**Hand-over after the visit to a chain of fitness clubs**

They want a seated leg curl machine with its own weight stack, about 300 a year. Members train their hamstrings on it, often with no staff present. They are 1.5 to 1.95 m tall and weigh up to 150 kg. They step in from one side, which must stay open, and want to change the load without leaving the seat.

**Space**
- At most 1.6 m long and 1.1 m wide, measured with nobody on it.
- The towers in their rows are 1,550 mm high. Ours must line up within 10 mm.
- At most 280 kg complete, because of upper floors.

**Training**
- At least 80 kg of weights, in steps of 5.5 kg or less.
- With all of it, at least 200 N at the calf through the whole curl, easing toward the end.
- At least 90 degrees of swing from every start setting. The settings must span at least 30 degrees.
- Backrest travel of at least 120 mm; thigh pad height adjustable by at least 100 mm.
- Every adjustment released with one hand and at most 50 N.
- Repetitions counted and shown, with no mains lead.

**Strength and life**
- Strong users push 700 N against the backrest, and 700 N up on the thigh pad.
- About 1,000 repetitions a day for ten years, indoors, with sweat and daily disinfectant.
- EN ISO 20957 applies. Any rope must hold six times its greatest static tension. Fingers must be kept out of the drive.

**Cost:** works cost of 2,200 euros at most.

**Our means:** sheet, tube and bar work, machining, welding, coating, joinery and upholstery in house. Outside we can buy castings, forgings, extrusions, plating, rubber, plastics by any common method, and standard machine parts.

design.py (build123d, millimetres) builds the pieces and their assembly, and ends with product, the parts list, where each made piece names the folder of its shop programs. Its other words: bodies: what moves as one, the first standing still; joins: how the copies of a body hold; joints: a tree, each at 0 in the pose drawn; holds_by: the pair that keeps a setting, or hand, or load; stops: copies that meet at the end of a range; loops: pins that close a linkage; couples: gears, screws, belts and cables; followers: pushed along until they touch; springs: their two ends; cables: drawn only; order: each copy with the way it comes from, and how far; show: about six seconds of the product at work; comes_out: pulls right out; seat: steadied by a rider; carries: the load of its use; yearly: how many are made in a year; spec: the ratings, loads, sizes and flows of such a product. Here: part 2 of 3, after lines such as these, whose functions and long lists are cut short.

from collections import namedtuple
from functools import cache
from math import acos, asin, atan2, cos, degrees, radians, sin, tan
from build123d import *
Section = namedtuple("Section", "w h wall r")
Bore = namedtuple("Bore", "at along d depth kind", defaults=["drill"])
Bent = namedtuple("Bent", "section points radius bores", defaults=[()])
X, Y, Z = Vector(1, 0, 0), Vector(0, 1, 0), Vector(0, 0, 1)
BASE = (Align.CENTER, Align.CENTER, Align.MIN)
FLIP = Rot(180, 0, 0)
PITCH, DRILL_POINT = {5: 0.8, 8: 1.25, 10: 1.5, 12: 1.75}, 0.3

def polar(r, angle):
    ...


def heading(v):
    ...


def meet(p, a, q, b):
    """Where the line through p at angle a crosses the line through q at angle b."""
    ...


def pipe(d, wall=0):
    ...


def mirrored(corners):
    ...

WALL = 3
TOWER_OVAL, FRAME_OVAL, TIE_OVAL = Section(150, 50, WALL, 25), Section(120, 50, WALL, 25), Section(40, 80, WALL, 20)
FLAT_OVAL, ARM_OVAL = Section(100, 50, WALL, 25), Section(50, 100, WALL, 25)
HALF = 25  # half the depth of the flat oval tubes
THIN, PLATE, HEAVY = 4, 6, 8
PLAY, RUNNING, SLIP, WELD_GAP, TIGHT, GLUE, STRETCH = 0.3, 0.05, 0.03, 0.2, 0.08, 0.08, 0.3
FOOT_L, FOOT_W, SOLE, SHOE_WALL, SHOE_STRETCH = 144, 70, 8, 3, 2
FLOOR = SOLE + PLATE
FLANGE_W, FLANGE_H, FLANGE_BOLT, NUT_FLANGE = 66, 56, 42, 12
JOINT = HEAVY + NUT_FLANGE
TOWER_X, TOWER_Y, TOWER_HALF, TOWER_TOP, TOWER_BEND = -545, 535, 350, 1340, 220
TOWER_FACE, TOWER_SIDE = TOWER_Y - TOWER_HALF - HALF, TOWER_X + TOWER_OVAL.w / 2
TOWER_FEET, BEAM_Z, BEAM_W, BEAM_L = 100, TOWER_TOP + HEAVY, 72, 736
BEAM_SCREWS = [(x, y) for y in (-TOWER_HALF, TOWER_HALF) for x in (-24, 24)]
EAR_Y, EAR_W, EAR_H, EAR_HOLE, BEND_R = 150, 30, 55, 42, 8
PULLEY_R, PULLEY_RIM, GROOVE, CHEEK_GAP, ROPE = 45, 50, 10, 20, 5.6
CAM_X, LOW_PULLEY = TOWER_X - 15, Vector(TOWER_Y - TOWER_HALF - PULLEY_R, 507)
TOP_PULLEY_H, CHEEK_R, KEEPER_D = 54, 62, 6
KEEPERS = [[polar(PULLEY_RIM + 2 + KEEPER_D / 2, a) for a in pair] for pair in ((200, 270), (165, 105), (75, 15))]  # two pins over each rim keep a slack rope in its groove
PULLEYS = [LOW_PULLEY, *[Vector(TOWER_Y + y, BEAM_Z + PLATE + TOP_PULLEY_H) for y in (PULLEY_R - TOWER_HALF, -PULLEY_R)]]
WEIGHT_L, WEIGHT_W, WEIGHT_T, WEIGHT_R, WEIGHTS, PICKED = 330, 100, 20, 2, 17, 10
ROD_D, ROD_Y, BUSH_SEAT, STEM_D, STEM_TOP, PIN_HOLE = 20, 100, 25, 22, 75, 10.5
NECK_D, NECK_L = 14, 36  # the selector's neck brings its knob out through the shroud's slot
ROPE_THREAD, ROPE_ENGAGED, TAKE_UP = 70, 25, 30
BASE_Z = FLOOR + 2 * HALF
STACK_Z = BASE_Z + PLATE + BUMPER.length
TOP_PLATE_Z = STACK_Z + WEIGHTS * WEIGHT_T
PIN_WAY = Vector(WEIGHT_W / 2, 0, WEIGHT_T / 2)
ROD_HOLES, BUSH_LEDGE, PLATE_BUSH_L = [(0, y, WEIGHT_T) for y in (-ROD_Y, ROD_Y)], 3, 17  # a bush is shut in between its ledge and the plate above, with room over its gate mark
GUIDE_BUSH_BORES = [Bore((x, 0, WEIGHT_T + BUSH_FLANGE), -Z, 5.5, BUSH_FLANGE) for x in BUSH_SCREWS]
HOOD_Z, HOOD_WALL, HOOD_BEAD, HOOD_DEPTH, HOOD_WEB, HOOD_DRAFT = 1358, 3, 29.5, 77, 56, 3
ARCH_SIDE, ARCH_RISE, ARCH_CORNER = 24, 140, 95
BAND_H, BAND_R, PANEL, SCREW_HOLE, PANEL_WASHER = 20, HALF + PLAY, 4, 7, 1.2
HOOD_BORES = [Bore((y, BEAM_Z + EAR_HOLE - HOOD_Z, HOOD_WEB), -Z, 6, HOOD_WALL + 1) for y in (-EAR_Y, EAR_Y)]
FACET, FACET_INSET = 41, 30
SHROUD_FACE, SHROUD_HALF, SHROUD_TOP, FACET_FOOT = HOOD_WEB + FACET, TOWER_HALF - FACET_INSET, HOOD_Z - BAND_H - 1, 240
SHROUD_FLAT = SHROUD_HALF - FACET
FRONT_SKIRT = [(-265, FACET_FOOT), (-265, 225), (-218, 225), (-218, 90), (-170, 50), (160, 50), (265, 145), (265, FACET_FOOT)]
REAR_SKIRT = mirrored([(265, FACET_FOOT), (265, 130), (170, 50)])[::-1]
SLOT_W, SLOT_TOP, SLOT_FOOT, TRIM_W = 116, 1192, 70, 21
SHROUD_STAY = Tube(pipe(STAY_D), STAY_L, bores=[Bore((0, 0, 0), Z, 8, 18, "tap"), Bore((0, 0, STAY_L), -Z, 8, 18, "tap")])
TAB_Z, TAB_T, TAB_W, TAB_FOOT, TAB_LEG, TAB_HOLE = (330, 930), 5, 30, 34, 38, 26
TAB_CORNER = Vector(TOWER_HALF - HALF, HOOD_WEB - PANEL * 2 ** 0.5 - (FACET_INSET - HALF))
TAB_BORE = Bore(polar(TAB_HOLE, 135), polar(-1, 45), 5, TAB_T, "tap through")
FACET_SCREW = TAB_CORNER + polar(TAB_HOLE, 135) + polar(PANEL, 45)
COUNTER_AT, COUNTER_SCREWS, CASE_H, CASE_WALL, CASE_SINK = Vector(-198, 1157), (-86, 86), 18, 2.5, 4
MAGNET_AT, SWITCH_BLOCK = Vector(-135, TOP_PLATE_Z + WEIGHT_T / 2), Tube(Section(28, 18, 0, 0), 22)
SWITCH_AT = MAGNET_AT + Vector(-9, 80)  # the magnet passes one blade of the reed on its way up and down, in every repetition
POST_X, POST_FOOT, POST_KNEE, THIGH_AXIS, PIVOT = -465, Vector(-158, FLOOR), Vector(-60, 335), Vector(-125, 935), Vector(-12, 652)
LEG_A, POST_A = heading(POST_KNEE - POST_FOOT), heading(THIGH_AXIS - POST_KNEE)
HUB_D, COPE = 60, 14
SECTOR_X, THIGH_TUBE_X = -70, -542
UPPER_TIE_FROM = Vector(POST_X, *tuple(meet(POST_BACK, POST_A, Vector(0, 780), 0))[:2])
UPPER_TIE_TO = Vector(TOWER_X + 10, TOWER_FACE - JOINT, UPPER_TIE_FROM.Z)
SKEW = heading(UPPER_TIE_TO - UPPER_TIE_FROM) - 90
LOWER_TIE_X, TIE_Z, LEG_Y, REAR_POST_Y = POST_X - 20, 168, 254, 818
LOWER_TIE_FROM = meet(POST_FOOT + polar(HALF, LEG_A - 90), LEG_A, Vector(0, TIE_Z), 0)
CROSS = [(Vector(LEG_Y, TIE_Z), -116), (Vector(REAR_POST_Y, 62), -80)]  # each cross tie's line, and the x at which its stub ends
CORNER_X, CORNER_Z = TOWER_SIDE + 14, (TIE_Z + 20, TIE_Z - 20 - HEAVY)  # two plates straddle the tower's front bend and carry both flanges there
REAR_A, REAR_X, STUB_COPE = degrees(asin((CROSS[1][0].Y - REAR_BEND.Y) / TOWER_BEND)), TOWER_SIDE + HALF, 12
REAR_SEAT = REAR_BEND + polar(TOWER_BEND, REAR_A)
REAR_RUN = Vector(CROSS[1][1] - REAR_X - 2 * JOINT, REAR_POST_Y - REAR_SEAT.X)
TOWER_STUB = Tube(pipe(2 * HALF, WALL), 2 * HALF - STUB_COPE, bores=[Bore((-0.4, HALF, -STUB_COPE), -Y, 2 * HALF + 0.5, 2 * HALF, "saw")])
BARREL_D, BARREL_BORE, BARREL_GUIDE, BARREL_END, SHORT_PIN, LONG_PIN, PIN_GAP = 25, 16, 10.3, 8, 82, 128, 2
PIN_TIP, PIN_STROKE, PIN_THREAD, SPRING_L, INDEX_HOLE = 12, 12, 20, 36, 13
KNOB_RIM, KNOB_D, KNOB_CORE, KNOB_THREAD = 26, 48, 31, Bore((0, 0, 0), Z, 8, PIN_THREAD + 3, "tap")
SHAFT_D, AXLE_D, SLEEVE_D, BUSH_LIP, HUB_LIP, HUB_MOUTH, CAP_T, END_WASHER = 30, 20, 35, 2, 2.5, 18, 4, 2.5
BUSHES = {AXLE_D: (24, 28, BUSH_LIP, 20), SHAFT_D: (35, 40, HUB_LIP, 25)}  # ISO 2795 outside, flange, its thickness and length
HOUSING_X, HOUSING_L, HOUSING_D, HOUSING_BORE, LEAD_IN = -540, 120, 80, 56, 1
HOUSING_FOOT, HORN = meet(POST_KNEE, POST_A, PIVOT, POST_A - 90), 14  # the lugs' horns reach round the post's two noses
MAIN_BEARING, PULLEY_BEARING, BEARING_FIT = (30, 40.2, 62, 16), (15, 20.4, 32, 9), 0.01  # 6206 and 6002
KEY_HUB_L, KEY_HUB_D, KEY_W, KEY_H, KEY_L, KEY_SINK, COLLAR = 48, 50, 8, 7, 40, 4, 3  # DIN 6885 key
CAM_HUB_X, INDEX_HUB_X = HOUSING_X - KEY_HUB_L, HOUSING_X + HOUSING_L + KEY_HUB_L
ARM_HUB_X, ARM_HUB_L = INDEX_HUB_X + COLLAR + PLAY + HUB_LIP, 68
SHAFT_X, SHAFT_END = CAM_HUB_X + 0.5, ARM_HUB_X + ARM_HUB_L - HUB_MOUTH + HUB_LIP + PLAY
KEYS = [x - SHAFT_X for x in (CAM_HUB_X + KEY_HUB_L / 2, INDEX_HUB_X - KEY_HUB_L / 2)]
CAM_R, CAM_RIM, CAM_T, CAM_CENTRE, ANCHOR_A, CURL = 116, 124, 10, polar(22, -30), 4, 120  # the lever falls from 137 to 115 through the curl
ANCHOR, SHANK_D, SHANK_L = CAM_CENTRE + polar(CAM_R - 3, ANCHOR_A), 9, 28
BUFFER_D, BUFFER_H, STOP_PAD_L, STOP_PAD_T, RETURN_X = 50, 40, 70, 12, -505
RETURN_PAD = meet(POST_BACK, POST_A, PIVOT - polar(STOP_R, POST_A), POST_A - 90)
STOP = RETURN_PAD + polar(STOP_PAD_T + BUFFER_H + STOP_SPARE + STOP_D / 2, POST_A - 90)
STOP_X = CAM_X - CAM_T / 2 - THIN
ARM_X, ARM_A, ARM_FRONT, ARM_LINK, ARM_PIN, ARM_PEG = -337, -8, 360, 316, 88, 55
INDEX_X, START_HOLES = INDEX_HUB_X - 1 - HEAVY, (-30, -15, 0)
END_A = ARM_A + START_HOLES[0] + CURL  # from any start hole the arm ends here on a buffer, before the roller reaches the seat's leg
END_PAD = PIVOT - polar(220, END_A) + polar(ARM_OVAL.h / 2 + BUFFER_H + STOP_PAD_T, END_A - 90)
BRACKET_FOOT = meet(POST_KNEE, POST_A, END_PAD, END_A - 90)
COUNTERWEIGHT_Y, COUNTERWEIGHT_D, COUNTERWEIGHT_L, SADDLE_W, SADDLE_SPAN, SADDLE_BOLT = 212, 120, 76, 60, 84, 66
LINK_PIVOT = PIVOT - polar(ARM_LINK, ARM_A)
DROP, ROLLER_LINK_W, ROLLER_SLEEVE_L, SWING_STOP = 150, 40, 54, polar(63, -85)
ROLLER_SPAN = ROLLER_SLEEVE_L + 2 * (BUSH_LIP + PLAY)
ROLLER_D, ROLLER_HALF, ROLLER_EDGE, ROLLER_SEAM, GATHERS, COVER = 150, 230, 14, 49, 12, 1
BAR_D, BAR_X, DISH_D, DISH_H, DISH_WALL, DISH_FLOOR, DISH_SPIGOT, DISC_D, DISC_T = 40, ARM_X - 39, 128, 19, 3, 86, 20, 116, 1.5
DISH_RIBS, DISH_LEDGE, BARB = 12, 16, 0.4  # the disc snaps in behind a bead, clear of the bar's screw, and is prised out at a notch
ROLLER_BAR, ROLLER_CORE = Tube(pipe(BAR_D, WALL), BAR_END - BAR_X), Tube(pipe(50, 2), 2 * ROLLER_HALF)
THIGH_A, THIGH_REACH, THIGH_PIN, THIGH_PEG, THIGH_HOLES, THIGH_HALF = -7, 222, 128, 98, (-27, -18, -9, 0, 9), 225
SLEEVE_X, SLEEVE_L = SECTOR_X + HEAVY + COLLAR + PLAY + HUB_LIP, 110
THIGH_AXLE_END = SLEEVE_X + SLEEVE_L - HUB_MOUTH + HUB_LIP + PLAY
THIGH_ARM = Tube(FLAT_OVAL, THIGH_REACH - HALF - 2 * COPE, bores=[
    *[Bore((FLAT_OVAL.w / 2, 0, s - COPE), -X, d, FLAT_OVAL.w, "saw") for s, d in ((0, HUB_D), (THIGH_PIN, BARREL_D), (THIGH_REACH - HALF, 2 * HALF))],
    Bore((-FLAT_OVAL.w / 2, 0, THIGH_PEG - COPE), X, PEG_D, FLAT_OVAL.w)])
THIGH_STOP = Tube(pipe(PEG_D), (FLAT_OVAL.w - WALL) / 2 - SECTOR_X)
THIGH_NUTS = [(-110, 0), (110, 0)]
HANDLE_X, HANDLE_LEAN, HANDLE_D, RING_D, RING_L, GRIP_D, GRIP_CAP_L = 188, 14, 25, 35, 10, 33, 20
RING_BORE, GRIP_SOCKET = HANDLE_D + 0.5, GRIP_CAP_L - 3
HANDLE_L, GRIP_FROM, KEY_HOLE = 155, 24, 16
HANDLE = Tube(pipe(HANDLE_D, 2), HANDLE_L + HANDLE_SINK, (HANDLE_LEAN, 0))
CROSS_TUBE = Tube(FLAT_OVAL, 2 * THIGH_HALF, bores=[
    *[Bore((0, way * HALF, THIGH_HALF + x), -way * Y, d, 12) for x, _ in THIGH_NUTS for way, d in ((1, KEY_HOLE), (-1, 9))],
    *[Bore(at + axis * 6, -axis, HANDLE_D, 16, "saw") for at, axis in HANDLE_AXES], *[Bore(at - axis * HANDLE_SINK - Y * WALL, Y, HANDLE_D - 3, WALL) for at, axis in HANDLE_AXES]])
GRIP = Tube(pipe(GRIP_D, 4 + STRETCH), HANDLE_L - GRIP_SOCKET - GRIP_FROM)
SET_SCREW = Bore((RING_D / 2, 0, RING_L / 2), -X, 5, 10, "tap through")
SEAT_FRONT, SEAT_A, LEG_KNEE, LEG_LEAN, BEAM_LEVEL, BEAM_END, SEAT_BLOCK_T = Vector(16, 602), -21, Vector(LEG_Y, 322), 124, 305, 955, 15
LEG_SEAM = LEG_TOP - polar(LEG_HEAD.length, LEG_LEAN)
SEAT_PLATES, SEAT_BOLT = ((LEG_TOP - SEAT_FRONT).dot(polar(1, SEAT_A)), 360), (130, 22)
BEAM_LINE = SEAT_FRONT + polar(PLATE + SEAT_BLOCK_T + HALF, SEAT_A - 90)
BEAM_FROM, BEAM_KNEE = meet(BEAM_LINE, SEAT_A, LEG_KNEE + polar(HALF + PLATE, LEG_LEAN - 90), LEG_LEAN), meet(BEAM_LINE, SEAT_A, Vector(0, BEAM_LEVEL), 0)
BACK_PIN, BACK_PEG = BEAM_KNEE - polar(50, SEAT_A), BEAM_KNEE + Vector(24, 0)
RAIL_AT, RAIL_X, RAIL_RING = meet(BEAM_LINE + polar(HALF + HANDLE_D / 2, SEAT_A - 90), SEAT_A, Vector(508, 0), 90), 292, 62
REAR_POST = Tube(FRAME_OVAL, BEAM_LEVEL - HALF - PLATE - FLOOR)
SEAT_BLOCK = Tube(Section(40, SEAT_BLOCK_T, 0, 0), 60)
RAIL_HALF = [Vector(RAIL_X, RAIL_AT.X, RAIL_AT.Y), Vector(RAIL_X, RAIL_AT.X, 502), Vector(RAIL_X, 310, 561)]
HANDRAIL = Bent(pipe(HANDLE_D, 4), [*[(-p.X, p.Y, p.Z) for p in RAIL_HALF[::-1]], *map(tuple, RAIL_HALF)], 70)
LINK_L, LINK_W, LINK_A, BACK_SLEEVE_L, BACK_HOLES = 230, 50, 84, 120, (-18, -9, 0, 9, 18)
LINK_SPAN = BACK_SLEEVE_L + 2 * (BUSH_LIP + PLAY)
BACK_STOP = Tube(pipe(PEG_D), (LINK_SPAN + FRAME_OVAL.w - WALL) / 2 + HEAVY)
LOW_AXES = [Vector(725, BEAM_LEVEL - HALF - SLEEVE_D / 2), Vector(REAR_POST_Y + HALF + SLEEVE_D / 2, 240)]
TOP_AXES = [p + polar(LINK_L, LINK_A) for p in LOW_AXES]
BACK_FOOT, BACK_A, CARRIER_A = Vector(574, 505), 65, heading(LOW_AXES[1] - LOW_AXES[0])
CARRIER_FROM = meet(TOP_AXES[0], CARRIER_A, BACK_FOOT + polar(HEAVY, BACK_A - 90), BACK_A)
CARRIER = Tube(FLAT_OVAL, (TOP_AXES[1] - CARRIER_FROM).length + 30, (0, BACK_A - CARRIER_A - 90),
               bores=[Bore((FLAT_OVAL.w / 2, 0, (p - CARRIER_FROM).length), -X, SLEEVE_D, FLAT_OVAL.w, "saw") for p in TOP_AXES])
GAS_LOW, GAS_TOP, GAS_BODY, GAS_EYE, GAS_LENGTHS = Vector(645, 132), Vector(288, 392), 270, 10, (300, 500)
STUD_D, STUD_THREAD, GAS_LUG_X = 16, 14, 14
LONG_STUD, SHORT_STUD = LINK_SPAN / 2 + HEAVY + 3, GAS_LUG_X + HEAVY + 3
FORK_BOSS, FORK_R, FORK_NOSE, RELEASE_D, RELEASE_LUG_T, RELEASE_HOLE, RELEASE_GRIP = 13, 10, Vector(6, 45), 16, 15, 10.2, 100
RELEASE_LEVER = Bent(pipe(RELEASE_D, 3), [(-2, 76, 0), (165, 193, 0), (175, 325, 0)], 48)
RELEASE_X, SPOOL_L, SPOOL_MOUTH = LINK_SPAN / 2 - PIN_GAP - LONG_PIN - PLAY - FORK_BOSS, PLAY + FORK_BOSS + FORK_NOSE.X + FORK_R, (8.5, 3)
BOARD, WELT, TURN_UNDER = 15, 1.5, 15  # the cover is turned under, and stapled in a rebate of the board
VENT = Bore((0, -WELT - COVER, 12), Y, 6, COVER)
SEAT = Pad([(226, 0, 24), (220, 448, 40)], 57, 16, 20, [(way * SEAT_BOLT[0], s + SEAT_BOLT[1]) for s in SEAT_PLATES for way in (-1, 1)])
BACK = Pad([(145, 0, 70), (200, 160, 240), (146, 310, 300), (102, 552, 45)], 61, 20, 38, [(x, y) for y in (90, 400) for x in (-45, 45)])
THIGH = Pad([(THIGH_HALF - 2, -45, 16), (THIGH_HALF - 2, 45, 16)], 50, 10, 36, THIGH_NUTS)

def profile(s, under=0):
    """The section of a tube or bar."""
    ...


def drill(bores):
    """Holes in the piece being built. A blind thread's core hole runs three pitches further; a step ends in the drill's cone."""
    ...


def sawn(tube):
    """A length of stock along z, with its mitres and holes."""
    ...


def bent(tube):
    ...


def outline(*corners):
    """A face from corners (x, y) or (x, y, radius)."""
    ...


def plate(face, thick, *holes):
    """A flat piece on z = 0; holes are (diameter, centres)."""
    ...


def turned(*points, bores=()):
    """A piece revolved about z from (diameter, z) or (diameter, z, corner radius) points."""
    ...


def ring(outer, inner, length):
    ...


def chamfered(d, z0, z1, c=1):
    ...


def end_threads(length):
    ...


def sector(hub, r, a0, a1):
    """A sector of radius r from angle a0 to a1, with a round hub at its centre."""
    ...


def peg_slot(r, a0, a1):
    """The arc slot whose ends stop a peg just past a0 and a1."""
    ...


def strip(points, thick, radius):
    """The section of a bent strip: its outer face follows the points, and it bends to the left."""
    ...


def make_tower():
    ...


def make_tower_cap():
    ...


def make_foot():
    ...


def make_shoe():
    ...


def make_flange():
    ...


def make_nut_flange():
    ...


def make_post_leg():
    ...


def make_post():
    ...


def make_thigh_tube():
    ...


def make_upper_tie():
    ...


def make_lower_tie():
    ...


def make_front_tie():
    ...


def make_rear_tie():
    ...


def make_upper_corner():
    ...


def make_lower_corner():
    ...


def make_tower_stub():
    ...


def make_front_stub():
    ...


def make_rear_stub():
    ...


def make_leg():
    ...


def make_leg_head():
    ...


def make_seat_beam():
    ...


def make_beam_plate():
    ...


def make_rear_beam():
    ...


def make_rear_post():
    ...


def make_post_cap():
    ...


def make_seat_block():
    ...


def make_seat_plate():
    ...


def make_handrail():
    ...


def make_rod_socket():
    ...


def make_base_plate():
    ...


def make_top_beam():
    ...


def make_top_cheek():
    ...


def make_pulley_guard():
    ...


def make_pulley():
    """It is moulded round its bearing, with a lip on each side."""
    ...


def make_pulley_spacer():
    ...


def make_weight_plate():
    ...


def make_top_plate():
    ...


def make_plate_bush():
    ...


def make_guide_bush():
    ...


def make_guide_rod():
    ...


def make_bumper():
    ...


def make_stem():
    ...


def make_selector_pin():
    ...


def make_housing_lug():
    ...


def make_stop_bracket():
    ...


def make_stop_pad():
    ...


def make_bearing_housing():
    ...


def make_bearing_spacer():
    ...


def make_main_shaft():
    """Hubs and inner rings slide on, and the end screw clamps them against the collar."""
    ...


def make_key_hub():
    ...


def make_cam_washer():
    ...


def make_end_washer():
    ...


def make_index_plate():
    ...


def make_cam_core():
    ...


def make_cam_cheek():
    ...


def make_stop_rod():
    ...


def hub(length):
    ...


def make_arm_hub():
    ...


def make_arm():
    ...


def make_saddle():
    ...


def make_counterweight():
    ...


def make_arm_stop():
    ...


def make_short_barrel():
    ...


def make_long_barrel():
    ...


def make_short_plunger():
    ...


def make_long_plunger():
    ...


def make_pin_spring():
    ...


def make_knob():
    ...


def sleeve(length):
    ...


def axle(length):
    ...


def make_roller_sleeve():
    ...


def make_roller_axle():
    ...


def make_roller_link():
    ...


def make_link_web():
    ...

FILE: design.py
def make_roller_dish():
    """Crush ribs on its spigot take up the scatter of the core's bore."""
    seat, bore = ROLLER_CORE.section.w - 2 * ROLLER_CORE.section.wall - PLAY, BAR_D + 0.6
    ledge, bead = DISH_LEDGE, DISH_LEDGE + DISC_T
    with BuildPart() as dish:
        add(turned((bore + 0.5, -DISH_SPIGOT), (seat - 0.4, -DISH_SPIGOT), (seat, 0), (DISH_FLOOR + 2, 0), (DISC_D - 8, ledge - 2.4, 3), (DISH_D - 6.4, ledge - 1.2, 1.5),
                   (DISH_D - 6, 0), (DISH_D, 0), (DISH_D - 1, DISH_H, 3), (DISC_D + 0.6, DISH_H), (DISC_D - 2 * BARB, bead + 0.4), (DISC_D + 0.3, bead - 0.1), (DISC_D + 0.3, ledge),
                   (DISC_D - 10, ledge), (DISH_FLOOR, DISH_WALL, 3), (bore, DISH_WALL)))
        with Locations((0, 0, -DISH_SPIGOT)), PolarLocations(seat / 2 - 0.6, DISH_RIBS):
            Cone(0.7, 1.05, DISH_SPIGOT, align=BASE)
    return dish.part


def make_roller_disc():
    return plate(Circle(DISC_D / 2) - Pos(0, -DISC_D / 2) * SlotOverall(10, 4), DISC_T)


def bolster(grow):
    """The roller's padding along x, with the cover's gathers at both ends of its upper half."""
    r, half = ROLLER_D / 2 - COVER, ROLLER_HALF - COVER
    with BuildPart() as body:
        Cylinder(r + grow, 2 * (half + grow), rotation=(0, 90, 0))
        fillet(body.edges().filter_by(GeomType.CIRCLE), ROLLER_EDGE + grow)
        with Locations(*[Rot(180 * (k + 0.5) / GATHERS, 0, 0) * Pos(way * (half - 8), r - 8) * Rot(0, -way * 90, 90) for k in range(GATHERS) for way in (-1, 1)]):
            Sphere(7.5 + grow)
    return body.part


def make_roller_foam():
    core, d, half = ROLLER_CORE.section.w, ROLLER_D - 2 * COVER, ROLLER_HALF - COVER
    return turned((core, -half), (d, -half, ROLLER_EDGE), (d, half, ROLLER_EDGE), (core, half))


def make_roller_cover():
    with BuildPart() as cover:
        add(bolster(COVER))
        add(bolster(0), mode=Mode.SUBTRACT)
        Cylinder(ROLLER_CORE.section.r, 3 * ROLLER_HALF, rotation=(0, 90, 0), mode=Mode.SUBTRACT)
        split(bisect_by=Plane.XY)
    return cover.part


# ---- Thigh restraint

def make_thigh_sector():
    first, last = THIGH_A + THIGH_HOLES[0], THIGH_A + THIGH_HOLES[-1]
    return plate(sector(HUB_D / 2 + 1, THIGH_PIN + 15, first - 10, last + 8) - peg_slot(THIGH_PEG, first, last), HEAVY,
                 (SHAFT_D + WELD_GAP, [(0, 0)]), (INDEX_HOLE, [polar(THIGH_PIN, THIGH_A + a) for a in THIGH_HOLES]))


def make_thigh_axle():
    length, journal = THIGH_AXLE_END - SECTOR_X, SHAFT_D - RUNNING
    return turned((0, -6), *chamfered(SHAFT_D, -6, HEAVY)[:2], (SHAFT_D, HEAVY), (38, HEAVY), (38, HEAVY + COLLAR), (journal, HEAVY + COLLAR),
                  *chamfered(journal, 0, length)[2:], (0, length), bores=end_threads(length)[1:])


def make_thigh_sleeve():
    return hub(SLEEVE_L)


def make_thigh_arm():
    return sawn(THIGH_ARM)


def make_thigh_stop():
    return sawn(THIGH_STOP)


def make_cross_tube():
    return sawn(CROSS_TUBE)


def make_pad_plate():
    return plate(RectangleRounded(2 * THIGH_HALF, 96, 16), 3, (9, THIGH_NUTS))


def make_handle():
    return sawn(HANDLE)


def make_grip():
    return sawn(GRIP)


def make_grip_ring():
    return turned((RING_BORE, 0), *chamfered(RING_D, 0, RING_L), (RING_BORE, RING_L), bores=[SET_SCREW])


def make_grip_cap():
    return turned((RING_BORE, 0), *chamfered(RING_D, 0, GRIP_CAP_L), (0, GRIP_CAP_L), (0, GRIP_SOCKET), (RING_BORE, GRIP_SOCKET), bores=[SET_SCREW])


# ---- Backrest

def make_link_sleeve():
    return sleeve(BACK_SLEEVE_L)

def make_link_axle():
    return axle(LINK_SPAN)


def link_face(to, width=LINK_W):
    return Rot(0, 0, heading(to)) * Pos(to.length / 2, 0) * SlotCenterToCenter(to.length, width)


def make_back_link():
    return plate(link_face(polar(LINK_L, LINK_A)), HEAVY, (10.5, [(0, 0), polar(LINK_L, LINK_A)]))


def make_index_link():
    pin, peg, tail, top = BACK_PIN - LOW_AXES[0], BACK_PEG - LOW_AXES[0], GAS_LOW - LOW_AXES[0], polar(LINK_L, LINK_A)
    face = link_face(top) + link_face(tail, 40) + sector(22, pin.length + 16, LINK_A, heading(pin) - BACK_HOLES[0] + 7)
    return plate(face - peg_slot(peg.length, heading(peg) - BACK_HOLES[-1], heading(peg) - BACK_HOLES[0]), HEAVY,
                 (10.5, [(0, 0), top]), (STUD_D + WELD_GAP, [tail]), (INDEX_HOLE, [pin.rotate(Axis.Z, -a) for a in BACK_HOLES]))

def make_back_stop():
    return sawn(BACK_STOP)


def make_carrier():
    return sawn(CARRIER)


def make_back_plate():
    return plate(outline(*mirrored([(62, -20, 10), (62, 425, 20)])), HEAVY, (9, BACK.nuts))


def make_gusset():
    return plate(outline((0, 0), polar(85, CARRIER_A), polar(85, CARRIER_A) + polar(10, BACK_A), polar(200, BACK_A) + polar(10, CARRIER_A), polar(200, BACK_A)), HEAVY)


def make_spring_lug():
    foot = meet(BEAM_LINE + polar(HALF, SEAT_A - 90) - GAS_TOP, SEAT_A, Vector(0, 0), SEAT_A + 90)
    along = polar(18, SEAT_A)
    return plate(outline(-along, along, foot + along, foot - along) + Circle(18), HEAVY, (STUD_D + WELD_GAP, [(0, 0)]))


def stud(reach):
    """z = 0 is the middle of the gas spring's eye; the M8 end takes a washer and a lock nut."""
    eye = GAS_EYE / 2 + PLAY
    return turned((0, -reach), *chamfered(STUD_D, -reach, 0)[:2], (STUD_D, -eye), (9.9, -eye), (9.9, eye), (8, eye), (8, eye + STUD_THREAD - 1), (6, eye + STUD_THREAD), (0, eye + STUD_THREAD))


def make_long_stud():
    return stud(LONG_STUD)


def make_short_stud():
    return stud(SHORT_STUD)


def make_release_lug():
    beam = FORK_NOSE.Y - HALF
    return plate(outline((-100, beam), (-40, beam), (0, FORK_BOSS), (0, -FORK_BOSS), (-100, 5)) + Circle(FORK_BOSS), RELEASE_LUG_T, (RELEASE_HOLE, [(0, 0)]))


def make_release_fork():
    start, knee = map(Vector, RELEASE_LEVER.points[:2])
    width = 2 * (FORK_BOSS + start.X)
    face = outline((-FORK_BOSS, 0), (FORK_BOSS, 0), start + X * width / 2, (-FORK_BOSS, start.Y)) + Circle(FORK_BOSS) + Pos(FORK_NOSE) * Circle(FORK_R)
    return plate(face + Pos(start) * link_face((knee - start).normalized() * 40, width), PLATE, (RELEASE_HOLE, [(0, 0)]))


def make_release_lever():
    return bent(RELEASE_LEVER)


def make_pin_spool():
    mouth, depth = SPOOL_MOUTH
    return turned((mouth, 0), (NECK_D, 0), (NECK_D, SPOOL_L), *chamfered(35, SPOOL_L, SPOOL_L + 5, 0.5), (0, SPOOL_L + 5), (0, depth), (mouth, depth), bores=[KNOB_THREAD])


# ---- Pads: a plywood board, moulded foam and a vinyl leather cover

def pad_face(pad, grow):
    with BuildSketch() as sketch:
        add(outline(*mirrored(pad.corners)))
        if grow:
            offset(amount=grow)
    return sketch.sketch


def cushion(pad, grow, foot):
    """The padded shape above z = foot; the side band stands a little proud up to the seam."""
    with BuildPart() as body:
        with BuildSketch(Plane.XY.offset(foot)):
            add(pad_face(pad, grow))
        extrude(amount=pad.thick + grow - foot)
        fillet(body.edges().group_by(Axis.Z)[-1], pad.edge + grow)
        with BuildSketch(Plane.XY.offset(foot)):
            add(pad_face(pad, grow + WELT))
        extrude(amount=pad.seam + grow / 4 - foot)
        extrude(Pos(0, 0, pad.seam + grow / 4) * pad_face(pad, grow + WELT), 4, taper=25)
    return body.part


def board(pad):
    with BuildPart() as piece:
        add(plate(pad_face(pad, WELT), BOARD, (10, pad.nuts)))
        extrude(pad_face(pad, 2 * WELT) - pad_face(pad, -TURN_UNDER), COVER, dir=Z, mode=Mode.SUBTRACT)
    return piece.part


def cover(pad, *bores):
    with BuildPart() as skin:
        add(cushion(pad, COVER, 0))
        add(cushion(pad, 0, COVER), mode=Mode.SUBTRACT)
        extrude(pad_face(pad, -TURN_UNDER), COVER, dir=Z, mode=Mode.SUBTRACT)
        drill(bores)
    return skin.part


def make_seat_board():
    return board(SEAT)


def make_seat_foam():
    return cushion(SEAT, 0, BOARD)


def make_seat_cover():
    return cover(SEAT, VENT)


def make_back_board():
    return board(BACK)


def make_back_foam():
    return cushion(BACK, 0, BOARD)


def make_back_cover():
    return cover(BACK)


def make_thigh_board():
    return board(THIGH)


def make_thigh_foam():
    return cushion(THIGH, 0, BOARD)


def make_thigh_cover():
    return cover(THIGH)


# ---- Covers: x runs along the tower, y up, z outward from its middle plane

def arch(grow, foot):
    """The line of the uprights, carried over the top, from y = foot to y = foot."""
    x = TOWER_HALF - ARCH_CORNER
    crown = (x * x + ARCH_RISE ** 2 - ARCH_CORNER ** 2) / (2 * (ARCH_RISE - ARCH_CORNER))
    half = degrees(asin(x / (crown - ARCH_CORNER)))
    with BuildLine() as line:
        Line((TOWER_HALF + grow, foot), (TOWER_HALF + grow, ARCH_SIDE))
        CenterArc((x, ARCH_SIDE), ARCH_CORNER + grow, 0, 90 - half)
        mirror(about=Plane.YZ)
        CenterArc((0, ARCH_SIDE + ARCH_RISE - crown), crown + grow, 90 - half, 2 * half)
    return line.wire()


def arch_face(grow, foot):
    return Face(arch(grow, foot).close())


def hood_body(grow, foot):
    bead, depth = HOOD_BEAD + grow, HOOD_DEPTH + grow
    with BuildPart() as body:
        with BuildSketch(Plane.XZ.offset(-foot)):
            with Locations((TOWER_HALF, 0)):
                add(outline(*mirrored([(bead, 0), (bead - depth * tan(radians(HOOD_DRAFT)), depth, 24 + grow)])))
        sweep(path=arch(0, foot))
        extrude(arch_face(0, foot), HOOD_WEB + grow, dir=Z)
    return body.part


def make_hood_half():
    with BuildPart() as hood:
        add(hood_body(0, 0))
        add(hood_body(-HOOD_WALL, -10), mode=Mode.SUBTRACT)
        drill(HOOD_BORES)
    return hood.part


def fascia_body(wall, foot, skirt=0):
    inset = FACET_INSET + wall * 2 ** 0.5
    with BuildPart() as body:
        loft([Pos(0, 0, z) * arch_face(-inset - z, foot) for z in (-skirt, FACET - wall)], ruled=True)
    return body.part


def make_fascia():
    with BuildPart() as fascia:
        add(fascia_body(0, -BAND_H))
        add(fascia_body(HOOD_WALL, -2 * BAND_H, 1), mode=Mode.SUBTRACT)
    return fascia.part


def make_band():
    flat = TOWER_OVAL.w - TOWER_OVAL.h
    with BuildPart() as band:
        with BuildSketch():
            SlotCenterToCenter(flat, 2 * (BAND_R + PANEL))
            SlotCenterToCenter(flat, 2 * BAND_R, mode=Mode.SUBTRACT)
            Rectangle(flat, 2 * HALF, align=(Align.CENTER, Align.MIN), mode=Mode.SUBTRACT)
        extrude(amount=BAND_H / 2, both=True)
    return band.part


def slot_face(inset):
    return Pos(0, (SLOT_TOP + SLOT_FOOT) / 2) * SlotOverall(SLOT_TOP - SLOT_FOOT - 2 * inset, SLOT_W - 2 * inset, rotation=90)


def front_openings():
    return [slot_face(0), *[Pos(COUNTER_AT + Y * y) * Circle(2) for y in COUNTER_SCREWS]]


def shroud(skirt, openings=()):
    with BuildPart() as panel:
        with BuildSketch(Plane.XZ.offset(-SHROUD_TOP)):
            add(strip(mirrored([(SHROUD_HALF, HOOD_WEB), (SHROUD_FLAT, SHROUD_FACE)]), PANEL, BEND_R))
        extrude(amount=SHROUD_TOP - FACET_FOOT)
        extrude(Pos(0, 0, SHROUD_FACE) * outline(*skirt), PANEL, dir=-Z)
        for opening in openings:
            extrude(opening, SHROUD_FACE, dir=Z, mode=Mode.SUBTRACT)
        drill([Bore((way * FACET_SCREW.X, y, FACET_SCREW.Y), Vector(-way, 0, -1), SCREW_HOLE, PANEL + 1) for way in (-1, 1) for y in TAB_Z])
    return panel.part


def make_front_shroud():
    return shroud(FRONT_SKIRT, front_openings())


def make_rear_shroud():
    return shroud(REAR_SKIRT)


def make_slot_trim():
    return plate(slot_face(-10) - slot_face(TRIM_W), PANEL)


def make_shroud_stay():
    return sawn(SHROUD_STAY)


def make_shroud_tab():
    with BuildPart() as tab:
        with BuildSketch():
            add(strip([(0, -TAB_FOOT), (0, 0), polar(TAB_LEG, 135)], TAB_T, TAB_T))
        extrude(amount=TAB_W / 2, both=True)
        drill([TAB_BORE])
    return tab.part


def make_switch_block():
    return sawn(SWITCH_BLOCK)


def lead_notch():
    return Pos(-58, -84) * Box(8, 6, 3, align=BASE)


def case_body(wall):
    with BuildPart() as body:
        with BuildSketch():
            RectangleRounded(122 - 2 * wall, 198 - 2 * wall, 14 - wall)
        extrude(amount=CASE_H - wall, taper=2)
        fillet(body.edges().group_by(Axis.Z)[-1], 4 - wall)
        with BuildSketch(Plane.XY.offset(CASE_H - CASE_SINK - wall)):
            RectangleRounded(92 + 2 * wall, 150 + 2 * wall, 4 + wall)
        extrude(amount=2 * CASE_SINK, taper=-3, mode=Mode.SUBTRACT)
    return body.part


def make_counter_case():
    notch = lead_notch()
    with BuildPart() as case:
        add(case_body(0))
        add(case_body(CASE_WALL), mode=Mode.SUBTRACT)
        with Locations(*[(0, y) for y in COUNTER_SCREWS]):
            Cone(3.5, 3.8, CASE_H - CASE_WALL + 0.5, align=BASE)
            Cone(1.45, 1.3, CASE_H - CASE_WALL - 1, align=BASE, mode=Mode.SUBTRACT)
        with BuildSketch():
            RectangleRounded(54, 128, 4)
        extrude(amount=CASE_H, mode=Mode.SUBTRACT)
        add(notch, mode=Mode.SUBTRACT)
    return case.part


# ---- Bought parts

@cache
def screw(d, length, head, high, button=False):
    with BuildPart() as piece:
        add(turned((0, -length), (d - 1.2, -length), (d, 0.6 - length), (d, 0), (head, 0),
                   *([(head, 0.15 * high), (0.9 * head, 0.4 * high), (0.4 * head, high)] if button else [(head, 0.9 * high), (head - 0.2 * high, high)]), (0, high)))
        with BuildSketch(Plane.XY.offset(high)):
            RegularPolygon(0.3 * d if button else 0.4 * d, 6, major_radius=False)
        extrude(amount=-0.55 * high, mode=Mode.SUBTRACT)
    return piece.part


def nut(d, flats, high, collar=0):
    with BuildPart() as piece:
        with BuildSketch():
            RegularPolygon(flats / 2, 6, major_radius=False)
        extrude(amount=high)
        Cylinder(flats / 2 - 1, high + collar, align=BASE)
        Hole(d / 2)
    return piece.part


def bush(d):
    seat, rim, lip, length = BUSHES[d]
    return turned((d, -lip), (rim, -lip), (rim, 0), (seat + TIGHT / 2, 0), (seat + TIGHT / 2, length - lip), (d, length - lip))


def plug(s):
    """A tube insert: its head stands on z = 0, its skirt goes into the tube below."""
    with BuildPart() as piece:  # its ribs, which squeeze by about 1 mm, are drawn as a plain skirt
        with BuildSketch():
            add(profile(s._replace(wall=0)))
        extrude(amount=CAP_T)
        fillet(piece.edges().group_by(Axis.Z)[-1], 2)
        with BuildSketch():
            add(profile(Section(s.w - 2 * s.wall + TIGHT, s.h - 2 * s.wall + TIGHT, 2, s.r)))
        extrude(amount=-8)
    return piece.part


def key():
    return plate(SlotOverall(KEY_L, KEY_W), KEY_H)


def gas_eye():
    return Rot(0, 90, 0) * Pos(0, 0, -GAS_EYE / 2) * ring(18, 10, GAS_EYE)


def gas_cylinder():
    return gas_eye() + turned((0, 7), (9, 7), (9, 24), (15, 26), (15, GAS_BODY), (6.1, GAS_BODY), (6.1, 28), (0, 28))


def gas_rod():
    return gas_eye() + turned((0, 7), (9, 7), (9, 22), (6, 22), (6, GAS_BODY), (0, GAS_BODY))


def rail_grip(way):
    start, end = Vector(RAIL_RING + RING_L, RAIL_AT.X, RAIL_AT.Y), RAIL_HALF[2] - RAIL_END * GRIP_SOCKET
    return bent(Bent(GRIP.section, [(way * p.X, p.Y, p.Z) for p in (start, *RAIL_HALF[:2], end)], HANDRAIL.radius))


def rope_eye():
    return Pos(0, 0, -3) * ring(20, 8.4, 6) + Rot(90, 0, 0) * turned((0, 7), (SHANK_D, 7), (SHANK_D, SHANK_L), (0, SHANK_L))


def rope_bolt():
    return turned((0, -ROPE_THREAD), (12, -ROPE_THREAD), (12, 20), (0, 20)) + plate(RegularPolygon(9, 6, major_radius=False), 8)


def buffer():
    return turned((0, -STOP_PAD_T), (10, -STOP_PAD_T), (10, 0), (BUFFER_D, 0), (BUFFER_D, BUFFER_H, 3), (0, BUFFER_H))


def release_grip():
    bore = RELEASE_D - 2 * STRETCH
    return turned((0, 3), (26, 3, 6), (26, -RELEASE_GRIP), (bore, -RELEASE_GRIP), (bore, 0), (0, 0))


def counter():
    depth = CASE_H - CASE_SINK - CASE_WALL
    return plate(RectangleRounded(66, 140, 3), depth) + plate(RectangleRounded(53.4, 127.4, 4), CASE_H - 2) - Pos(0, 0, CASE_H - 3) * plate(Rectangle(44, 112), 2)


# ---- Places

def side(x, p, turn=0):
    """For a piece that lies in a plane of constant x: its z runs along +x."""
    return Pos(x, p.X, p.Y) * Plane.YZ.location * Rot(0, 0, turn)


def run(x, p, angle):
    """For a tube that starts at p and runs at this angle to +y."""
    return Pos(x, p.X, p.Y) * Rot(angle - 90, 0, 0)


def up(z):
    return Pos(0, 0, z)


def spot(x, p):
    return [x, p.X, p.Y]


def both(x, p, half):
    """The two ends of a pivot, with z pointing outward."""
    return [side(x + half, p), side(x - half, p) * FLIP]


def copies(piece, places):
    return [place * piece for place in places]


RAIL_END = (RAIL_HALF[2] - RAIL_HALF[1]).normalized()
IN_TOWER, ABOUT = Pos(TOWER_X, TOWER_Y), Rot(0, 0, 180)
FRONT, REAR = (IN_TOWER * turn * Plane.YZ.location for turn in (Location(), ABOUT))
FEET = [Pos(TOWER_X, TOWER_Y - TOWER_FEET), Pos(TOWER_X, TOWER_Y + TOWER_FEET), Pos(POST_X, POST_FOOT.X), Pos(0, LEG_Y), Pos(0, REAR_POST_Y)]
# the back of each nut flange, z toward its tie: four on the tower, two on the seat frame
JOINTS = [run(UPPER_TIE_TO.X, Vector(TOWER_FACE, UPPER_TIE_TO.Z), 180), run(LOWER_TIE_X, Vector(TOWER_FACE, TIE_Z), 180), side(CORNER_X, CROSS[0][0]), side(REAR_X, REAR_SEAT),
          *[side(x, p) * FLIP for p, x in CROSS]]
FLANGE_BOLTS = [j * Pos(x, 0, JOINT) for j in JOINTS for x in (-FLANGE_BOLT, FLANGE_BOLT)]
TABS = [face * Pos(0, z) * mirror_turn * Pos(TAB_CORNER.X, 0, TAB_CORNER.Y) * Rot(90, 0, 0) for face in (FRONT, REAR) for z in TAB_Z for mirror_turn in (Location(), ABOUT)]
LEVELS = [IN_TOWER * up(STACK_Z + k * WEIGHT_T) for k in range(WEIGHTS)]
TOP_LEVEL, RODS = IN_TOWER * up(TOP_PLATE_Z), [Pos(0, -ROD_Y), Pos(0, ROD_Y)]
STEM_AT = TOP_LEVEL * up(WEIGHT_T / 2)
SELECTOR = LEVELS[-PICKED] * Pos(PIN_WAY + X * 3) * Plane.YZ.location
WHEELS = [side(x, p) for x, p in zip((CAM_X, TOWER_X, TOWER_X), PULLEYS)]

STOP_PADS = [run(RETURN_X, RETURN_PAD, POST_A - 90), run(ARM_X, END_PAD, END_A + 90) * ABOUT]
ON_RELEASE = Plane(spot(RELEASE_X, BACK_PIN - polar(FORK_NOSE.Y, SEAT_A + 90)), -X, Y.rotate(Axis.X, SEAT_A)).location
LEVER_END = ON_RELEASE * Plane(RELEASE_LEVER.points[2], z_dir=Vector(RELEASE_LEVER.points[2]) - Vector(RELEASE_LEVER.points[1])).location
ROPE_BOLT = STEM_AT * up(STEM_TOP + ROPE_THREAD - ROPE_ENGAGED)
CASE_AT = FRONT * Pos(COUNTER_AT + Z * SHROUD_FACE)
ON_THIGH = Pos(0, THIGH_AXIS.X, THIGH_AXIS.Y) * Rot(THIGH_A, 0, 0)
ON_CROSS = ON_THIGH * Pos(0, THIGH_REACH)

COUNTERWEIGHT_AT = side(ARM_X, PIVOT + polar(COUNTERWEIGHT_Y, ARM_A), ARM_A)
PINS = [side(INDEX_X + HEAVY + PIN_GAP, PIVOT + polar(ARM_PIN, ARM_A)), side(SECTOR_X + HEAVY + PIN_GAP, THIGH_AXIS + polar(THIGH_PIN, THIGH_A)), side(LINK_SPAN / 2 - PIN_GAP, BACK_PIN) * FLIP]
PIN_ENDS = [pin * up(length) for pin, length in zip(PINS, (SHORT_PIN, LONG_PIN, LONG_PIN))]
BACK_AXES = [LOW_AXES[0], TOP_AXES[0], LOW_AXES[1], TOP_AXES[1]]
HANDLES = [ON_CROSS * turn * Pos(HANDLE_X, 0, HALF) * Rot(0, -HANDLE_LEAN, 0) * ABOUT for turn in (Location(), ABOUT)]
RINGS = [*[h * up(GRIP_FROM - RING_L) for h in HANDLES], *[end * Rot(0, 0, turn) for end, turn in zip(both(0, RAIL_AT, RAIL_RING), (-60, 60))]]
GRIP_CAPS = [*[h * up(HANDLE_L - GRIP_SOCKET) for h in HANDLES], *[Plane((way * RAIL_X, *tuple(RAIL_HALF[2] - RAIL_END * GRIP_SOCKET)[1:]), RAIL_END.cross(-X), RAIL_END).location for way in (1, -1)]]
ON_SEAT, ON_BACK = (Pos(0, p.X, p.Y) * Rot(a, 0, 0) for p, a in ((SEAT_FRONT, SEAT_A), (BACK_FOOT, BACK_A)))
ON_PAD = ON_CROSS * up(-HALF - 3) * FLIP
PAD_HOLES = [(at * Pos(*p), under) for at, pad, under in ((ON_SEAT, SEAT, PLATE), (ON_BACK, BACK, HEAVY), (ON_PAD, THIGH, 3 + WALL)) for p in pad.nuts]
STUDS = [side(0, p) * FLIP for p in (GAS_LOW, GAS_TOP)]
GAS_A = heading(GAS_TOP - GAS_LOW)
CAM_END, SHAFT_ENDS = side(CAM_HUB_X, PIVOT) * FLIP, [side(SHAFT_END, PIVOT), side(THIGH_AXLE_END, THIGH_AXIS)]
PANEL_SCREWS = [*[tab * Plane(polar(TAB_HOLE, 135) + polar(PANEL, 45), z_dir=polar(1, 45)).location for tab in TABS], *[REAR * Pos(0, HOOD_Z, GLUE) * Pos(b.at) for b in HOOD_BORES]]
BLOCK_AT = FRONT * Pos(SWITCH_AT + Z * (SHROUD_FACE - PANEL)) * FLIP

if __name__ == "__main__":
    m10, m10_button, m8, m5 = screw(10, 20, 16, 10), screw(10, 20, 17.5, 5.5, True), screw(8, 20, 13, 8), screw(5, 12, 9.5, 2.75, True)
    m10_long, lock_nut, small_lock_nut = screw(10, 40, 16, 10), nut(10, 16, 8.4, 3), nut(8, 13, 6.8, 2.4)
    assembly = Compound(children=[
        IN_TOWER * make_tower(),  # Tower
        *copies(make_tower_cap(), [IN_TOWER * Pos(0, y, TOWER_TOP) for y in (-TOWER_HALF, TOWER_HALF)]),  # Tower cap
        *copies(make_foot(), [f * up(SOLE) for f in FEET]),  # Foot
        *copies(make_shoe(), FEET),  # Shoe
        up(CORNER_Z[0]) * make_upper_corner(),  # Upper corner
        up(CORNER_Z[1]) * make_lower_corner(),  # Lower corner
        side(REAR_X - TOWER_STUB.length, REAR_SEAT, REAR_A) * make_tower_stub(),  # Tower stub
        *copies(make_nut_flange(), JOINTS),  # Nut flange
        *copies(make_flange(), [j * up(NUT_FLANGE) for j in JOINTS]),  # Flange
        *copies(ring(20, 10.5, 2), FLANGE_BOLTS),  # Flange washer
        *copies(m10, [b * up(2) for b in FLANGE_BOLTS]),  # Flange screw
        *copies(make_pulley_guard(), [WHEELS[0] * up(z) for z in (CHEEK_GAP / 2, -CHEEK_GAP / 2 - THIN)]),  # Pulley guard
        *copies(make_shroud_tab(), TABS),  # Shroud tab
        run(POST_X, POST_FOOT, LEG_A) * make_post_leg(),  # Post leg
        run(POST_X, POST_KNEE, POST_A) * make_post(),  # Post
        side(THIGH_TUBE_X, THIGH_AXIS) * make_thigh_tube(),  # Thigh tube
        Pos(UPPER_TIE_FROM) * Rot(0, 0, SKEW) * Rot(-90, 0, 0) * make_upper_tie(),  # Upper tie
        run(LOWER_TIE_X, LOWER_TIE_FROM, 0) * make_lower_tie(),  # Lower tie
        JOINTS[2] * up(JOINT) * make_front_tie(),  # Front tie
        JOINTS[3] * up(JOINT) * Rot(0, heading(REAR_RUN), 0) * make_rear_tie(),  # Rear tie
        JOINTS[4] * FLIP * make_front_stub(),  # Front stub
        JOINTS[5] * FLIP * make_rear_stub(),  # Rear stub
        make_leg(),  # Leg
        run(0, LEG_SEAM, LEG_LEAN) * make_leg_head(),  # Leg head
        run(0, BEAM_FROM, SEAT_A) * make_seat_beam(),  # Seat beam
        run(0, BEAM_FROM, LEG_LEAN - 90) * up(-PLATE) * make_beam_plate(),  # Beam plate
        run(0, BEAM_KNEE, 0) * make_rear_beam(),  # Rear beam
        Pos(0, REAR_POST_Y, FLOOR) * make_rear_post(),  # Rear post
        Pos(0, REAR_POST_Y, FLOOR + REAR_POST.length) * make_post_cap(),  # Post cap
        ON_SEAT * Pos(0, SEAT_PLATES[1] + SEAT_BLOCK.length / 2, -PLATE - SEAT_BLOCK_T / 2) * Rot(90, 0, 0) * make_seat_block(),  # Seat block
        *copies(make_seat_plate(), [ON_SEAT * Pos(0, s, -PLATE) for s in SEAT_PLATES]),  # Seat plate
        make_handrail(),  # Handrail
        rail_grip(1),  # Left rail grip
        rail_grip(-1),  # Right rail grip
        *copies(make_guide_rod(), [IN_TOWER * r * up(FLOOR + WALL) for r in RODS]),  # Guide rod
        *copies(make_rod_socket(), [IN_TOWER * r * up(FLOOR + WALL) for r in RODS]),  # Rod socket
        IN_TOWER * up(BASE_Z) * make_base_plate(),  # Base plate
        *copies(make_bumper(), [IN_TOWER * r * up(BASE_Z + PLATE) for r in RODS]),  # Bumper
        *copies(make_weight_plate(), LEVELS),  # Weight plate
        *copies(make_plate_bush(), [level * r * up(BUSH_LEDGE - 3 * DRILL_POINT) for level in LEVELS for r in RODS]),  # Plate bush
        TOP_LEVEL * make_top_plate(),  # Top plate
        *copies(make_guide_bush(), [TOP_LEVEL * r for r in RODS]),  # Guide bush
        *copies(m5, [TOP_LEVEL * r * Pos(b.at) for r in RODS for b in GUIDE_BUSH_BORES]),  # Bush screw
        STEM_AT * make_stem(),  # Stem
        STEM_AT * Plane.YZ.location * up(-45) * turned((0, 0), *chamfered(10, 0, 90), (0, 90)),  # Stem pin
        STEM_AT * up(STEM_TOP) * nut(12, 18, 10.8),  # Rope nut
        ROPE_BOLT * rope_bolt(),  # Rope bolt
        SELECTOR * make_selector_pin(),  # Selector pin
        SELECTOR * up(-3) * ring(20, 10, 3),  # Pin magnet
        IN_TOWER * up(BEAM_Z) * make_top_beam(),  # Top beam
        *copies(make_top_cheek(), [side(TOWER_X + x, Vector(TOWER_Y, BEAM_Z + PLATE)) for x in (CHEEK_GAP / 2, -CHEEK_GAP / 2 - THIN)]),  # Top cheek
        *copies(m8, [IN_TOWER * Pos(x, y, BEAM_Z + PLATE) for x, y in [*BEAM_SCREWS, (0, -ROD_Y), (0, ROD_Y)]]),  # Beam screw
        *copies(make_pulley(), WHEELS),  # Pulley
        *copies(ring(PULLEY_BEARING[2], PULLEY_BEARING[1], PULLEY_BEARING[3]), [w * up(-PULLEY_BEARING[3] / 2) for w in WHEELS]),  # Pulley outer ring
        *copies(ring(PULLEY_BEARING[1], PULLEY_BEARING[0], PULLEY_BEARING[3]), [w * up(-PULLEY_BEARING[3] / 2) for w in WHEELS]),  # Pulley inner ring
        *copies(make_pulley_spacer(), [w * turn * up(PULLEY_BEARING[3] / 2) for w in WHEELS for turn in (Location(), FLIP)]),  # Pulley spacer
        *copies(m10_long, [w * up(CHEEK_GAP / 2 + THIN) for w in WHEELS]),  # Pulley bolt
        *copies(lock_nut, [w * FLIP * up(CHEEK_GAP / 2 + THIN) for w in WHEELS]),  # Pulley nut
        *copies(ring(KEEPER_D, 3.6, CHEEK_GAP + 2 * THIN), [w * Pos(p) * up(-CHEEK_GAP / 2 - THIN) for w, pins in zip(WHEELS, KEEPERS) for p in pins]),  # Keeper pin
        *copies(make_housing_lug(), [run(POST_X, HOUSING_FOOT, POST_A) * up(z) for z in (HOUSING_D / 2, -HOUSING_D / 2 - HEAVY)]),  # Housing lug
        side(HOUSING_X, PIVOT) * make_bearing_housing(),  # Bearing housing
        *copies(ring(MAIN_BEARING[2], MAIN_BEARING[1], MAIN_BEARING[3]), [side(HOUSING_X + x, PIVOT) for x in (0, HOUSING_L - MAIN_BEARING[3])]),  # Main outer ring
        *copies(ring(MAIN_BEARING[1], MAIN_BEARING[0], MAIN_BEARING[3]), [side(HOUSING_X + x, PIVOT) for x in (0, HOUSING_L - MAIN_BEARING[3])]),  # Main inner ring
        side(HOUSING_X + MAIN_BEARING[3], PIVOT) * make_bearing_spacer(),  # Bearing spacer
        side(SHAFT_X, PIVOT) * make_main_shaft(),  # Main shaft
        *copies(key(), [Pos(SHAFT_X + z, PIVOT.X + SHAFT_D / 2 - KEY_SINK, PIVOT.Y) * Rot(-90, 0, 0) for z in KEYS]),  # Key
        *copies(make_key_hub(), both(HOUSING_X + HOUSING_L / 2, PIVOT, HOUSING_L / 2)),  # Key hub
        side(INDEX_X, PIVOT) * make_index_plate(),  # Index plate
        side(CAM_X - CAM_T / 2, PIVOT) * make_cam_core(),  # Cam core
        *copies(make_cam_cheek(), [side(CAM_X + x, PIVOT) for x in (CAM_T / 2, -CAM_T / 2 - THIN)]),  # Cam cheek
        side(CAM_X, PIVOT + ANCHOR, ANCHOR_A) * rope_eye(),  # Rope eye
        side(CAM_X + CAM_T / 2 + THIN, PIVOT + ANCHOR) * screw(8, 30, 14, 4.4, True),  # Anchor screw
        side(CAM_X - CAM_T / 2 - THIN, PIVOT + ANCHOR) * FLIP * small_lock_nut,  # Anchor nut
        side(STOP_X, STOP) * make_stop_rod(),  # Stop rod
        run(POST_X, BRACKET_FOOT, END_A) * up(-HEAVY / 2) * make_stop_bracket(),  # Stop bracket
        *copies(make_stop_pad(), STOP_PADS),  # Stop pad
        *copies(buffer(), [pad * up(STOP_PAD_T) for pad in STOP_PADS]),  # Stop rubber
        CAM_END * make_cam_washer(),  # Cam washer

        *copies(make_end_washer(), SHAFT_ENDS),  # End washer
        *copies(m10, [CAM_END * up(PLATE), *[end * up(END_WASHER) for end in SHAFT_ENDS]]),  # End screw
        run(ARM_X, PIVOT - polar(ARM_FRONT, ARM_A), ARM_A) * make_arm(),  # Arm
        side(ARM_HUB_X, PIVOT) * make_arm_hub(),  # Arm hub
        *copies(bush(SHAFT_D), [end * FLIP for x, p, n in ((ARM_HUB_X, PIVOT, ARM_HUB_L), (SLEEVE_X, THIGH_AXIS, SLEEVE_L)) for end in both(x + (n - HUB_MOUTH) / 2, p, (n - HUB_MOUTH) / 2)]),  # Hub bush
        *copies(plug(pipe(HUB_D, WALL)), [side(ARM_HUB_X + ARM_HUB_L, PIVOT), side(THIGH_TUBE_X, THIGH_AXIS) * FLIP]),  # Round plug
        side(SLEEVE_X + SLEEVE_L, THIGH_AXIS) * plug(pipe(HUB_D, WALL)),  # Sleeve plug

        *copies(plug(FLAT_OVAL), [run(ARM_X, PIVOT - polar(ARM_FRONT, ARM_A), ARM_A + 180) * Rot(0, 0, 90), *[ON_CROSS * end for end in both(0, Vector(), THIGH_HALF)], run(0, CARRIER_FROM, CARRIER_A) * up(CARRIER.length)]),  # Oval plug
        run(0, Vector(BEAM_END, BEAM_LEVEL), 0) * plug(FRAME_OVAL),  # Beam plug
        COUNTERWEIGHT_AT * Rot(0, 0, 180 - SADDLE_SPAN) * make_saddle(),  # Saddle
        COUNTERWEIGHT_AT * up(-COUNTERWEIGHT_L / 2) * make_counterweight(),  # Counterweight
        *copies(m8, [COUNTERWEIGHT_AT * Rot(0, 0, 180 + a) * Pos(COUNTERWEIGHT_D / 2 + PLATE, 0) * Plane.YZ.location for a in (-SADDLE_BOLT, SADDLE_BOLT)]),  # Saddle screw
        side(INDEX_X, PIVOT + polar(ARM_PEG, ARM_A)) * make_arm_stop(),  # Arm stop
        side(SECTOR_X, THIGH_AXIS + polar(THIGH_PEG, THIGH_A)) * make_thigh_stop(),  # Thigh stop
        side(LINK_SPAN / 2 + HEAVY, BACK_PEG) * FLIP * make_back_stop(),  # Back stop
        PINS[0] * make_short_barrel(),  # Short barrel
        PINS[0] * make_short_plunger(),  # Short plunger
        *copies(make_long_barrel(), PINS[1:]),  # Long barrel
        *copies(make_long_plunger(), PINS[1:]),  # Long plunger
        *copies(make_pin_spring(), [end * up(-BARREL_END - SPRING_L) for end in PIN_ENDS]),  # Pin spring
        *copies(make_knob(), [*PIN_ENDS[:2], SELECTOR * up(NECK_L)]),  # Knob
        PIN_ENDS[2] * make_pin_spool(),  # Pin spool
        ON_RELEASE * up(-RELEASE_LUG_T / 2) * make_release_lug(),  # Release lug
        *copies(make_release_fork(), [ON_RELEASE * up(z) for z in (RELEASE_D / 2, -RELEASE_D / 2 - PLATE)]),  # Release fork
        ON_RELEASE * make_release_lever(),  # Release lever
        LEVER_END * release_grip(),  # Release grip
        ON_RELEASE * FLIP * up(RELEASE_D / 2 + PLATE) * m10_long,  # Release bolt
        ON_RELEASE * up(RELEASE_D / 2 + PLATE) * lock_nut,  # Release nut
        side(ARM_X - ROLLER_SLEEVE_L / 2, LINK_PIVOT) * make_roller_sleeve(),  # Roller sleeve
        side(ARM_X - ROLLER_SPAN / 2, LINK_PIVOT) * make_roller_axle(),  # Roller axle
        *copies(make_roller_link(), [side(ARM_X + x, LINK_PIVOT) for x in (ROLLER_SPAN / 2, -ROLLER_SPAN / 2 - HEAVY)]),  # Roller link
        Pos(ARM_X, LINK_PIVOT.X + 14, LINK_PIVOT.Y - 92) * Rot(90, 0, 0) * make_link_web(),  # Link web
